**Kick-off: cardboard cryobox with lid**

Biobanks and hospital labs keep 2 ml cryovials in racks, in freezers and in the vapour over liquid nitrogen. They want a cheap cardboard cryobox with a lid, thrown away once it is soiled. We plan 200,000 a year.

**What it must fit**
- Existing rack bays: 135 to 140 mm wide, at least 54 mm clear in height. The box may go in either way round.
- Vials: 12.4 mm body, caps up to 13.5 mm, 47 to 49 mm tall, about 4.1 g full.

**Targets**
- At least 50 vials, upright and kept apart, with at least 1 mm of free width beyond the widest cap.
- Vials stand at least 12 mm clear of whatever separates them, for gloved fingers.
- Use from -196 to +40 °C, opened straight from the cold.
- Liquid nitrogen that gets in must run out again.
- Five full boxes may be stacked on one.
- A dry box opens with less than 5 N. The part that stays put offers at least 10 mm of height to hold.
- No more than 100 g empty, because a full rack is lifted by hand.
- Red outside. It must stand thawing frost and a quick wipe with ethanol.
- Factory cost of 1.00 euro or less, complete.

**Who makes it**
We are a packaging converter. In house we have offset and flexo printing, varnishing, laminating, foil stamping, guillotines, platen and rotary die-cutters, folder-gluers, rigid-box lines, partition assemblers and tube winding. Regular suppliers cover board, paper, adhesives, labels, foam, thermoformed trays, mouldings, wire goods and magnets.

# The design

## What the rack and the vial leave over

The narrowest bay is 135 mm, so I make the box 133 mm square. The lowest bay is 54 mm and the tallest vial 49 mm, so floor, lid and all play share 5 mm. I aim for 52 mm closed.

The loads are small:
- 64 full vials weigh 64 × 4.1 g = 262 g, or 2.6 N on the floor.
- A full box is 262 + 80 = 342 g. Five of them put 17 N on the lid.
- A full box laid on its side pushes its vials and dividers, 2.8 N, against one wall.

Cold and damp matter more. Nothing should have to bend at -196 °C, and lid and grid must fit loosely, because board swells.

## A tray that stays square when damp

| Choice | Option | Result |
|---|---|---|
| Tray | Plain folded carton | Cheapest, but the raw edge at the rim soaks up thawing frost |
| | **Board tray, taped corners, paper wrap** | The rim is covered and the corners are tied |
| Board | 1.5 mm | Adds 38 cm³ × 0.7 g/cm³ = 27 g: 107 g, too heavy. Closed height grows to 53 mm |
| | **1.0 mm** | 80 g |
| Lid | Hinged | The hinge must flex while frozen |
| | **Lift-off, over the base** | Nothing flexes |
| Cells | 9 × 9 | (125.4 - 8 × 0.5) / 9 = 13.5 mm: no room beyond the cap |
| | 7 × 7 | 49 vials, one short |
| | **8 × 8** | 64 vials, 15 mm clear |

## A lid that neither sticks nor hides the base

The base is 128 mm over its widest wrap. The lid is 130.2 mm inside its turned-in paper, which leaves 1.1 to 1.2 mm a side.

Lifted at 0.1 m/s, the lid draws air through that gap at about 2.9 m/s. The loss is 12 × 1.8e-5 × 2.9 × 0.036 / 0.00115² = 17 Pa. Over 0.017 m² that is 0.3 N, on top of 0.28 N of weight; losses at the gap's ends bring the peak to about 0.8 N. A 0.5 mm gap would give about 3.5 N of suction alone, and would bind sooner when damp.

The lid is 37 mm high, overlaps the base by 35.9 mm and leaves a 15 mm band to hold. A 20 mm lid would leave more band, but could tip right off: with 18.9 mm of overlap, tilting takes up at most 18.9² / (2 × 128) = 1.4 mm of the 2.2 mm total play. With 35.9 mm it would take up to 5.0 mm, so the skirt stops the tilt.

The lid's panel lands on the base rim, which is the only stop. That leaves 49.8 mm inside, 0.8 mm over the tallest vial.

## Corners and folds

Each core is one blank: a panel with four walls folded up. A perforating rule scores each fold with ten 9 mm cuts and 3 mm lands between them. The cuts go right through, so the fold does not depend on holding a part-depth cut in 1 mm board. The fold's outside radius is 2 mm.

The side walls reach 0.6 mm across the ends of the other two, so they bear on them when the box is gripped by these side walls. Kraft tape, 25 mm wide, ties each corner.

The stack's 17 N runs down the four base walls into the scored folds. Each wall stands 1.5 mm outside the line where its fold meets the shelf. If the lands alone take that offset, the stress is (17 / 4 × 1.5) / (33.4 × 1² / 6) = 1.1 N/mm², which is low for board.

## A skin that closes the edges

The wrap has a panel and four wings. The left and right wings carry 12 mm laps round the corners, and the front and back wings cover these laps. All four turn in 10 mm over the rim, where water would otherwise enter the board first. The turn-in ends 7.8 mm above the dividers.

## Dividers without glue

Seven strips stand each way at 15.5 mm pitch. Each is 123.5 × 32 × 0.5 mm and slotted to half its height, so crossed strips finish flush. One shape serves both directions.

The 0.7 mm slots bow by 0.3 mm. A straight strip sees only 0.4 mm, so it flexes by 0.1 mm and friction holds the grid together. At 32 mm high, the strips leave 15 to 17 mm of vial to grip; 40 mm would leave only 7 to 9 mm.

The grid stands loose in the base with 0.96 mm a side.

## Letting nitrogen out

Four 6 mm holes go through the base floor and its wrap at ±31 mm from the centre. They lie under crossings of the grid, so each opens into four cells and no vial foot can drop in.

A flat shelf can cover all four, so eight slots, two to a side, go through the base's folds and their wrap, where the rounded edge stands clear of the shelf. Each is 6 mm long and reaches 1 mm past the fold into floor and wall, which leaves a mouth 3.1 mm high at the foot of the wall. It lies in the middle of one of the fold's 9 mm cuts, so the lands stay whole, and at the end of a strip, so it opens into two cells.

The other 32 cells, and on a flat shelf also the 16 over the floor holes, drain through the mouths of the strips' own slots at the floor, past the strip ends and under the loose strips.

## Materials and processes at 200,000 a year

Everything is card in some form.

| Piece | Count | Material | Process | What it asks of the shape |
|---|---|---|---|---|
| Base core, lid core | 1 each | Brown recycled board, 1.0 mm | Cut and scored on a steel-rule die, folded up | One flat blank, one thickness |
| Base stay, lid stay | 4 each | Kraft tape, 0.07 mm | Cut to length, folded | A plain rectangle |
| Base wrap, lid wrap | 1 each | Red varnished paper, 0.1 mm | Printed, die-cut, glued, folded | Laps that lie flat beside the wings; mitred turn-ins |
| Divider strip | 14 | White board, 0.5 mm | Steel-rule die | Slots of one width, rounded mouths |

The cost aim decides the bare inside: the recycled board gets no liner, and only the outside and the rims carry printed paper. Board, paper, tape and glue are bought as stock. The box has no bought components, and the vials are the user's.

## Order of assembly

1. Fold the base core and tape its four corners.
2. Set it on the glued wrap. Raise the side wings and turn their laps, then raise the covering wings.
3. Turn the edges in over the rim and press them.
4. Make the lid the same way.
5. Stand seven strips with slots up, and push seven across them with slots down.
6. Lower the grid into the base, load the vials and put on the lid.

## Check against the brief

| Target | Verdict |
|---|---|
| Rack bay, 135 × 54 mm | Met: 133 mm wide, 52 mm high. A lid pushed hard to one side rides up its inner fold by about 0.4 mm, which still fits |
| 50 vials, 1 mm beyond the cap | Met: 64 vials, 1.5 mm. The strips part the bodies; caps of neighbours pushed together can touch above them |
| 12 mm of vial clear | Met: 15 mm with the shortest vial |
| -196 to +40 °C | To be tested: nothing must flex, but the glue lines need cold cycling, and the lid must be opened straight from the cold with frost in its gap |
| Nitrogen runs out | To be tested: a flat shelf can cover the floor holes, 113 mm² in all, but the slots in the folds keep 8 × 5.5 × 2.8 = 123 mm² open beside the strip ends. Only 16 cells open straight onto a slot and 16 onto a floor hole; the rest, 48 cells on a flat shelf, drain through narrow gaps |
| Five boxes on top | To be tested: the walls are ample, as each buckles at about π² × 1500 × 10.4 / 49² = 64 N and carries 4.3 N, but 2.6 N of vials above could sag their floor and the lid under it by about 0.6 mm (0.00406 × 2.6 × 125² / (2 × 137), for board of 1.5 kN/mm²). That is close to the 0.8 mm over 49 mm vials, and damp or long-loaded board sags more. If the lid can reach the caps, the base walls must grow, within the 1.6 mm that the bay leaves |
| Opens under 5 N, dry | To be tested: about 0.8 N worked, before rubbing |
| 10 mm to hold | Met: 15 mm, of which 12.9 mm is straight |
| 100 g empty | Met: 114 cm³ × 0.7 g/cm³ = 80 g |
| Red; frost and ethanol | Red is met; resistance is to be tested |
| 1.00 euro | Not costed: stock and line time must be priced before release. Bare recycled board, one strip shape and tape cut without scrap serve it |

These weak spots stay open:
- Only weight holds the lid, so the box must be carried by its base. Gripped by the lid, it drops the base; we have yet to ask the buyer whether a printed warning will do.
- A vial frozen to its cell may lift the 19 g grid. If trials with frosted vials show this, the grid must be fixed to the base.
- The board is bare inside, at the drain holes and at the slots in the folds, which stand close to a wet shelf, and a small chink stays at each corner of the wrap's panel. A soaked box is thrown away, but if thawing frost alone soaks it, this bare board must be sealed.
- The outer plies at the lands of a fold may part, under the wrap. Folding trials must show that the folds still hold.

design.py (build123d, millimetres) builds the pieces and their assembly, and ends with product, the parts list, where each made piece names the folder of its shop programs. Its other words: bodies: what moves as one, the first standing still; joins: how the copies of a body hold; joints: a tree, each at 0 in the pose drawn; after: joints that move first; loose: taken away before the rest moves; stops: copies that meet at the end of a range; order: each copy with the way it comes from, and how far; show: about six seconds of the product at work; carries: the load of its use; yearly: how many are made in a year; spec: the ratings, loads, sizes and flows of such a product.

FILE: design.py
"""Cardboard cryobox: two rigid trays of stayed and wrapped board, and an 8 x 8 grid."""
from math import pi, radians, sqrt, tan

from build123d import *


# Box; the outside fits the bay of a 2 inch freezer rack (cryobox bay, 135 to 140).
LID_SIZE, BOX_HEIGHT = 133, 52
LID_HEIGHT = 37
BASE_SIZE = 128

# Stock
BOARD = 1.0  # brown recycled board
STRIP = 0.5  # white divider board
PAPER = 0.1  # wrap
TAPE, TAPE_WIDTH = 0.07, 25  # roll of stay tape, 60 g/m2
GLUE = 0.02  # film over a lap, over the rim and under a turn-in
SEAM = 0.04  # between two cut edges that meet

# Wraps; they run flat over stays and laps with no ridge, and the glue bed takes up that step (0.07, and 0.19 at front and back)
LAP_INSET = PAPER + GLUE  # a lap lies under the covering wing
LAP_FOLD = 0.5  # outside radius round an upright corner
LAP, LAP_MITRE = 12, 20  # length, and degrees at its foot
RIM_FOLD = 2 * PAPER  # outside radius over the rim; laps and stays run up to it
TURN_IN = 10

# Stays
STAY_INSET = LAP_INSET + PAPER
STAY_FOLD = LAP_FOLD - PAPER
STAY_LEG = TAPE_WIDTH / 2 + STAY_FOLD - pi / 4 * (STAY_FOLD - TAPE / 2)

# Cores
CORE_FOLD = 2 * BOARD  # outside radius of a fold over the plunger
WRAP_FOLD = CORE_FOLD + PAPER  # the wrap lies tight on it
SCORES, SCORE_CUT, SCORE_PITCH = 10, 9, 12
CORE_INSET = STAY_INSET + TAPE
CORE_DROP = 2 * PAPER + GLUE  # the wrap passes under the panel and over the rim
BUTT = 0.6  # the side walls reach so far across the ends of the other two
RIM = CORE_INSET + BOARD + GLUE + PAPER  # width of the wrapped rim

# Grid; each cell takes a cryovial (12.4, cap to 13.5) or a 1.5 or 2 ml screw-cap tube
CELLS, CELL = 8, 15  # clear width
PITCH = CELL + STRIP
STRIP_LENGTH, STRIP_HEIGHT = CELLS * PITCH - STRIP, 32
STRIP_CORNER = 1.5  # rides over the edge of the turn-in, and clears the floor's fold
SLOT, SLOT_DEPTH = 0.7, STRIP_HEIGHT / 2  # of one width throughout: two cutting rules back to back
SLOT_BOW, SLOT_RUN = 0.3, 13  # a slight bow flexes the crossing strip by 0.1, and that friction holds the grid together
SLOT_MOUTH = 2.5  # radius of the lead-in
VENT_D, VENT_SPAN = 6, 4 * PITCH  # four floor vents, under crossings of the grid
DRAIN, DRAIN_REACH, DRAIN_SPAN = 6, 1, 5 * SCORE_PITCH  # slots through the base's folds, open above a flat shelf; each lies within a score's cut and spares the lands

# Cryovials of 2 ml, and their cells as (column from the left, row from the back)
VIAL_D, VIAL_HEIGHT, VIAL_WALL = 12.4, 49, 1
CAP_D, CAP_HEIGHT, NECK_D = 13, 12, 11
CAP_RECESS_D, CAP_RECESS = 8, 0.5
FILLED = [(3, 4), (3, 3), (3, 2), (3, 1), (3, 0), (5, 0), (6, 0), (7, 0), (7, 1), (7, 2),
          (7, 3), (4, 3), (4, 4), (4, 5), (4, 6), (5, 6), (6, 6), (1, 4), (1, 5), (1, 6)]

FLOOR = PAPER + BOARD
BASE_HEIGHT = BOX_HEIGHT - FLOOR  # the lid's board lands on the base rim
LINES = [(n - CELLS / 2) * PITCH for n in range(1, CELLS)]
SLOT_LINE = [(-SLOT_BOW / 2, 0), (SLOT_BOW / 2, SLOT_RUN / 2), (-SLOT_BOW / 2, SLOT_RUN), (-SLOT_BOW / 2, SLOT_DEPTH)]
VIALS = [((col - (CELLS - 1) / 2) * PITCH, ((CELLS - 1) / 2 - row) * PITCH, FLOOR) for col, row in FILLED]
VENTS = GridLocations(VENT_SPAN, VENT_SPAN, 2, 2).locations
UPRIGHT = (Align.CENTER, Align.CENTER, Align.MIN)


def folded(points, radius, thickness=PAPER):
    """Section of folded paper: its outside runs through the points, turning left."""
    with BuildSketch() as section:
        with BuildLine():
            FilletPolyline(*points, radius=radius)
            offset(amount=thickness, side=Side.LEFT)
        make_face()
    return section.sketch


def core(size, height):
    """Board tray for a wrapped size and height: a panel, four scored folds that meet in mitres, and four butted walls."""
    inside, wall = size / 2 - CORE_INSET - BOARD, height - CORE_DROP
    bend = CORE_FOLD - BOARD
    panel = inside - bend
    with BuildPart() as plunger:  # the folds lie round its edges
        with Locations((0, 0, BOARD)):
            Box(2 * inside, 2 * inside, wall, align=UPRIGHT)
        fillet(plunger.edges().group_by(Axis.Z)[0], bend)
        with PolarLocations(inside * sqrt(2), 4, 45):
            Box(2 * bend * sqrt(2), SEAM, wall, align=UPRIGHT, mode=Mode.SUBTRACT)
    with BuildPart() as tray:
        Box(2 * panel, 2 * panel, BOARD, align=UPRIGHT)
        thicken(plunger.faces().filter_by(GeomType.CYLINDER), BOARD)
        with BuildSketch(Plane.XY.offset(CORE_FOLD)):
            with GridLocations(2 * inside + BOARD, 0, 2, 1):
                Rectangle(BOARD, 2 * (inside + BUTT))
            with GridLocations(0, 2 * inside + BOARD, 1, 2):
                Rectangle(2 * (inside - SEAM), BOARD)
        extrude(amount=wall - CORE_FOLD)
        with PolarLocations(0, 4), Locations(Location((panel, 0, CORE_FOLD), (0, 45, 0))), GridLocations(0, SCORE_PITCH, 1, SCORES):
            Box(3 * CORE_FOLD, SCORE_CUT, SEAM, mode=Mode.SUBTRACT)
    return tray.part


def stay(height):
    """Tape round one corner; its outside faces meet on the z axis."""
    with BuildPart() as tape:
        with BuildSketch():
            add(folded([(0, -STAY_LEG), (0, 0), (-STAY_LEG, 0)], STAY_FOLD, TAPE))
        extrude(amount=height - WRAP_FOLD - RIM_FOLD)
    return tape.part


def wrap(size, height):
    """Paper skin: lapped wings left and right, covering wings front and back; their folds and turn-ins meet in mitres."""
    covering, lapped, inside = size / 2, size / 2 - LAP_INSET, size / 2 - RIM
    with BuildPart() as skin:
        with BuildSketch(Plane.XY.offset(WRAP_FOLD)):  # lap, mitred at its foot
            add(folded([(lapped, 0), (lapped, lapped), (lapped - LAP, lapped)], LAP_FOLD))
        extrude(amount=height - WRAP_FOLD - RIM_FOLD)
        split(bisect_by=Plane((lapped - LAP_FOLD, 0, WRAP_FOLD), z_dir=(tan(radians(LAP_MITRE)), 0, 1)))
        for plane, wing, side in ((Plane.XZ, lapped, 1), (Plane.YZ, covering, -1)):
            with BuildPart():  # wing, rim and turn-in
                with BuildSketch(plane):
                    add(folded([(0, 0), (wing, 0), (wing, height), (inside, height), (inside, height - TURN_IN)], [WRAP_FOLD, RIM_FOLD, RIM_FOLD]))
                extrude(amount=-side * (lapped - LAP_FOLD))
                split(bisect_by=Plane((lapped, covering, 0), z_dir=(side, -side, 0)).offset(SEAM / 2))
        Box(2 * (lapped - WRAP_FOLD), 2 * (covering - WRAP_FOLD), PAPER, align=UPRIGHT)
        mirror(about=Plane.XZ)
        mirror(about=Plane.YZ)
    return skin.part


def vented(tray, fold):
    """Base part with its floor vents, and with slots through its folds of the given outside radius."""
    edge = BASE_SIZE / 2 - CORE_INSET - CORE_FOLD - DRAIN_REACH
    with BuildPart() as punched:
        add(tray)
        with Locations(*VENTS):
            Hole(VENT_D / 2)
        with PolarLocations(0, 4), Locations((edge, 0, fold + DRAIN_REACH)), GridLocations(0, DRAIN_SPAN, 1, 2):
            Box(3 * CORE_FOLD, DRAIN, 3 * CORE_FOLD, align=(Align.MIN, Align.CENTER, Align.MAX), mode=Mode.SUBTRACT)
    return punched.part


def make_base_core():
    return vented(core(BASE_SIZE, BASE_HEIGHT), CORE_FOLD)


def make_base_stay():
    return stay(BASE_HEIGHT)


def make_base_wrap():
    return vented(wrap(BASE_SIZE, BASE_HEIGHT), WRAP_FOLD)


def make_lid_core():
    return core(LID_SIZE, LID_HEIGHT)


def make_lid_stay():
    return stay(LID_HEIGHT)


def make_lid_wrap():
    return wrap(LID_SIZE, LID_HEIGHT)


def make_divider_strip():
    """Stands on z = 0 along x, slots up."""
    with BuildPart() as strip:
        with BuildSketch(Plane.XZ) as blank:
            Rectangle(STRIP_LENGTH, STRIP_HEIGHT, align=(Align.CENTER, Align.MIN))
            fillet(blank.vertices(), STRIP_CORNER)
            with Locations(*[(x, STRIP_HEIGHT - SLOT_DEPTH) for x in LINES]):
                Polygon(*[(u + SLOT / 2, v) for u, v in SLOT_LINE], *[(u - SLOT / 2, v) for u, v in reversed(SLOT_LINE)],
                        align=None, mode=Mode.SUBTRACT)
            fillet(blank.vertices().group_by(Axis.Y)[-1].sort_by(Axis.X)[1:-1], SLOT_MOUTH)
        extrude(amount=STRIP / 2, both=True)
    return strip.part


def make_cryovial():
    """Self-standing tube; the thread of its neck is drawn plain."""
    with BuildPart() as tube:
        Cylinder(VIAL_D / 2, VIAL_HEIGHT - CAP_HEIGHT, align=UPRIGHT)
        Cylinder(NECK_D / 2, VIAL_HEIGHT - VIAL_WALL, align=UPRIGHT)
        with Locations((0, 0, VIAL_WALL)):
            Cylinder(NECK_D / 2 - VIAL_WALL, VIAL_HEIGHT, align=UPRIGHT, mode=Mode.SUBTRACT)
    return tube.part


def make_vial_cap():
    with BuildPart() as cap:
        Cylinder(CAP_D / 2, CAP_HEIGHT, align=UPRIGHT)
        fillet(cap.edges().sort_by(Axis.Z)[-1], VIAL_WALL)
        Cylinder(NECK_D / 2, CAP_HEIGHT - VIAL_WALL, align=UPRIGHT, mode=Mode.SUBTRACT)
        with Locations((0, 0, CAP_HEIGHT)):
            Hole(CAP_RECESS_D / 2, CAP_RECESS)
    return cap.part


def stay_places(size):
    corner = size / 2 - STAY_INSET
    return [Rot(0, 0, turn) * Pos(corner, corner, WRAP_FOLD) for turn in range(0, 360, 90)]


if __name__ == "__main__":
    base_stay, lid_stay, strip = make_base_stay(), make_lid_stay(), make_divider_strip()
    vial, cap = make_cryovial(), make_vial_cap()
    lid = Location((0, 0, BOX_HEIGHT), (180, 0, 0))
    assembly = Compound(children=[
        Location((0, 0, PAPER)) * make_base_core(),  # Base core-1
        *[place * base_stay for place in stay_places(BASE_SIZE)],  # Base stay
        Location((0, 0, 0)) * make_base_wrap(),  # Base wrap-1
        *[Location((0, y, FLOOR)) * strip for y in LINES],  # Divider strip
        *[Location((x, 0, FLOOR + STRIP_HEIGHT), (180, 0, 90)) * strip for x in LINES],  # Divider strip
        *[Location(place) * vial for place in VIALS],  # Cryovial
        *[Location(place) * Pos(Z=VIAL_HEIGHT - CAP_HEIGHT) * cap for place in VIALS],  # Vial cap
        lid * Location((0, 0, PAPER)) * make_lid_core(),  # Lid core-1
        *[lid * place * lid_stay for place in stay_places(LID_SIZE)],  # Lid stay
        lid * make_lid_wrap(),  # Lid wrap-1
    ])


def copies(name, first, last):
    return [f"{name}-{n}" for n in range(first, last + 1)]


def tray_joins(tray):
    stays = copies(f"{tray} stay", 1, 4)
    return ([[tape, f"{tray} core-1", "glue"] for tape in stays]
            + [[f"{tray} wrap-1", under, "glue"] for under in [f"{tray} core-1", *stays]])


def tray_steps(tray, up):
    """The core is taped at its corners; the flat, glued wrap is then folded round it and over its rim."""
    corners = [(1, up), (-1, up), (-1, -up), (1, -up)]
    return [{"put": [f"{tray} core-1"]},
            *[{"put": [tape], "from": [x, y, 0], "travel": 20} for tape, (x, y) in zip(copies(f"{tray} stay", 1, 4), corners)],
            {"put": [f"{tray} wrap-1"], "in_place": "wrapped"}]


LOWER, UPPER = copies("Divider strip", 1, CELLS - 1), copies("Divider strip", CELLS, 2 * (CELLS - 1))
TUBES, CAPS = copies("Cryovial", 1, len(VIALS)), copies("Vial cap", 1, len(VIALS))
UP, LID_LIFT, VIAL_LIFT, GRID_LIFT = [0, 0, 1], 110, 55, 55
OVERLAP = LID_HEIGHT - FLOOR
LID_GRIP = [0, -(LID_SIZE - RIM) / 2, BOX_HEIGHT - LID_HEIGHT]  # under the skirt's edge
CAP_GRIP = [VIALS[0][0] - CAP_D / 2, VIALS[0][1], FLOOR + VIAL_HEIGHT - CAP_HEIGHT / 3]
GRID_GRIP = [LINES[1] - STRIP / 2, 1.5 * PITCH, FLOOR + STRIP_HEIGHT - 5]
BROWN_BOARD = {"material": "card", "finish": "#8a6a48 card"}
KRAFT_TAPE = {"material": "card", "finish": "#b08a5a card"}  # gummed kraft paper
RED_PAPER = {"material": "card", "finish": "#cc0620 paint", "flexible": True}  # printed and varnished paper
VIAL = {"bought": "cryovial 2 ml, 12.4 x 49, with screw cap", "material": "PP", "prop": True}

product = {
    "name": "Cardboard cryobox with lift-off lid and 64-cell grid",
    "yearly": 200000,
    "pieces": {
        "Base core": {"folder": "base_core", **BROWN_BOARD},
        "Base stay": {"folder": "base_stay", **KRAFT_TAPE},
        "Base wrap": {"folder": "base_wrap", **RED_PAPER},
        "Lid core": {"folder": "lid_core", **BROWN_BOARD},
        "Lid stay": {"folder": "lid_stay", **KRAFT_TAPE},
        "Lid wrap": {"folder": "lid_wrap", **RED_PAPER},
        "Divider strip": {"folder": "divider_strip", "material": "card", "finish": "white card"},
        "Cryovial": {**VIAL, "finish": "#e8ecee plastic", "grams": 1.8},
        "Vial cap": {**VIAL, "finish": "#12a5b0 plastic", "grams": 0.5},
    },
    "bodies": {"base": ["Base core-1"],
               "lid": ["Lid core-1", "Lid wrap-1", *copies("Lid stay", 1, 4)],
               "grid": LOWER + UPPER,
               "vial": [TUBES[0], CAPS[0]]},
    "joins": [*tray_joins("Base"), *tray_joins("Lid"),
              *[[upper, lower, "press"] for upper in UPPER for lower in LOWER],  # held by friction in the bowed slots; about 10 N draws a strip out
              *[[tube, "Base core-1", "rests"] for tube in TUBES[1:]]],  # each lifts out like the first
    "joints": [
        {"name": "lid", "type": "slide", "on": "base", "moves": "lid", "at": [0, 0, BASE_HEIGHT], "axis": UP,
         "range": [0, LID_LIFT], "loose": True},
        {"name": "grid", "type": "slide", "on": "base", "moves": "grid", "at": [0, 0, FLOOR], "axis": UP,
         "range": [0, GRID_LIFT], "loose": True, "after": {"lid": LID_LIFT}},
        {"name": "vial", "type": "slide", "on": "base", "moves": "vial", "at": VIALS[0], "axis": UP,
         "range": [0, VIAL_LIFT], "loose": True, "after": {"lid": LID_LIFT}},
    ],
    "stops": [{"joint": "lid", "at": 0, "between": ["Lid core-1", "Base wrap-1"]},
              {"joint": "grid", "at": 0, "between": [LOWER[0], "Base core-1"]},
              {"joint": "vial", "at": 0, "between": [TUBES[0], "Base core-1"]}],
    "order": [*tray_steps("Base", 1),
              {"group": "grid", "steps": [{"put": LOWER}, {"put": UPPER, "from": UP, "travel": 40}]},
              {"put": ["@grid"], "from": UP, "travel": 55},
              {"put": TUBES + CAPS, "from": UP, "travel": 55},
              {"group": "lid", "steps": tray_steps("Lid", -1)},
              {"put": ["@lid"], "from": UP, "travel": 40}],
    "show": [{"move": {"lid": LID_LIFT}, "seconds": 1.8}, {"move": {"vial": VIAL_LIFT}, "seconds": 1.2},
             {"move": {"vial": 0}, "seconds": 1.2}, {"move": {"lid": 0}, "seconds": 1.8}],
    "carries": [{"on": ["Lid wrap-1"], "newtons": 17},  # five full boxes stacked on it
                {"on": ["Base core-1"], "newtons": 2.6}],  # 64 filled vials
    "spec": {
        "size": [LID_SIZE, LID_SIZE, BOX_HEIGHT], "grams": 80,  # without vials
        "mates": [["Lid wrap-1", "cryobox"]],
        "wetted": [], "meets": ["liquid nitrogen", "frost"], "range_c": [-196, 40], "celsius": [-196, 40],
        "acts": [
            {"act": "lift lid off", "joint": "lid", "from": 0, "to": LID_LIFT, "grip": "Lid wrap-1", "at": LID_GRIP,
             "hold": "Base wrap-1", "by": ["suction"], "source": "worked",
             "curve": [[0, 0.28], [2, 0.8], [OVERLAP - 4, 0.5], [OVERLAP + 2, 0.28], [LID_LIFT, 0.28]]},  # at 0.1 m/s
            {"act": "lower grid into the base", "joint": "grid", "from": GRID_LIFT, "to": 0, "grip": UPPER[1], "at": GRID_GRIP,
             "hold": "Base wrap-1", "by": [], "source": "worked", "curve": [[GRID_LIFT, -0.19], [0, -0.19]]},
            {"act": "tube from hole", "joint": "vial", "from": 0, "to": VIAL_LIFT, "grip": CAPS[0], "at": CAP_GRIP,
             "hold": "Base wrap-1", "by": [], "source": "worked", "curve": [[0, 0.023], [VIAL_LIFT, 0.023]]},
            {"act": "lower vial into its cell", "joint": "vial", "from": VIAL_LIFT, "to": 0, "grip": CAPS[0], "at": CAP_GRIP,
             "hold": "Base wrap-1", "by": [], "source": "worked", "curve": [[VIAL_LIFT, -0.023], [0, -0.023]]},
            {"act": "lower lid on", "joint": "lid", "from": LID_LIFT, "to": 0, "grip": "Lid wrap-1", "at": LID_GRIP,
             "hold": "Base wrap-1", "by": ["back pressure"], "source": "worked",
             "curve": [[LID_LIFT, -0.28], [OVERLAP + 2, -0.28], [OVERLAP - 4, -0.25], [0, -0.12]]},  # at 0.03 m/s
            {"act": "slide box into rack", "mate": "cryobox bay", "from": 0, "to": LID_SIZE, "grip": "Base wrap-1",
             "at": [0, -BASE_SIZE / 2, (BOX_HEIGHT - LID_HEIGHT) / 2], "by": ["friction on the rack's shelf"], "source": "worked",
             "curve": [[0, 0.5], [2, 0.4], [LID_SIZE, 0.4]]},  # with 20 empty vials, at a friction of 0.35
        ],
    },
}
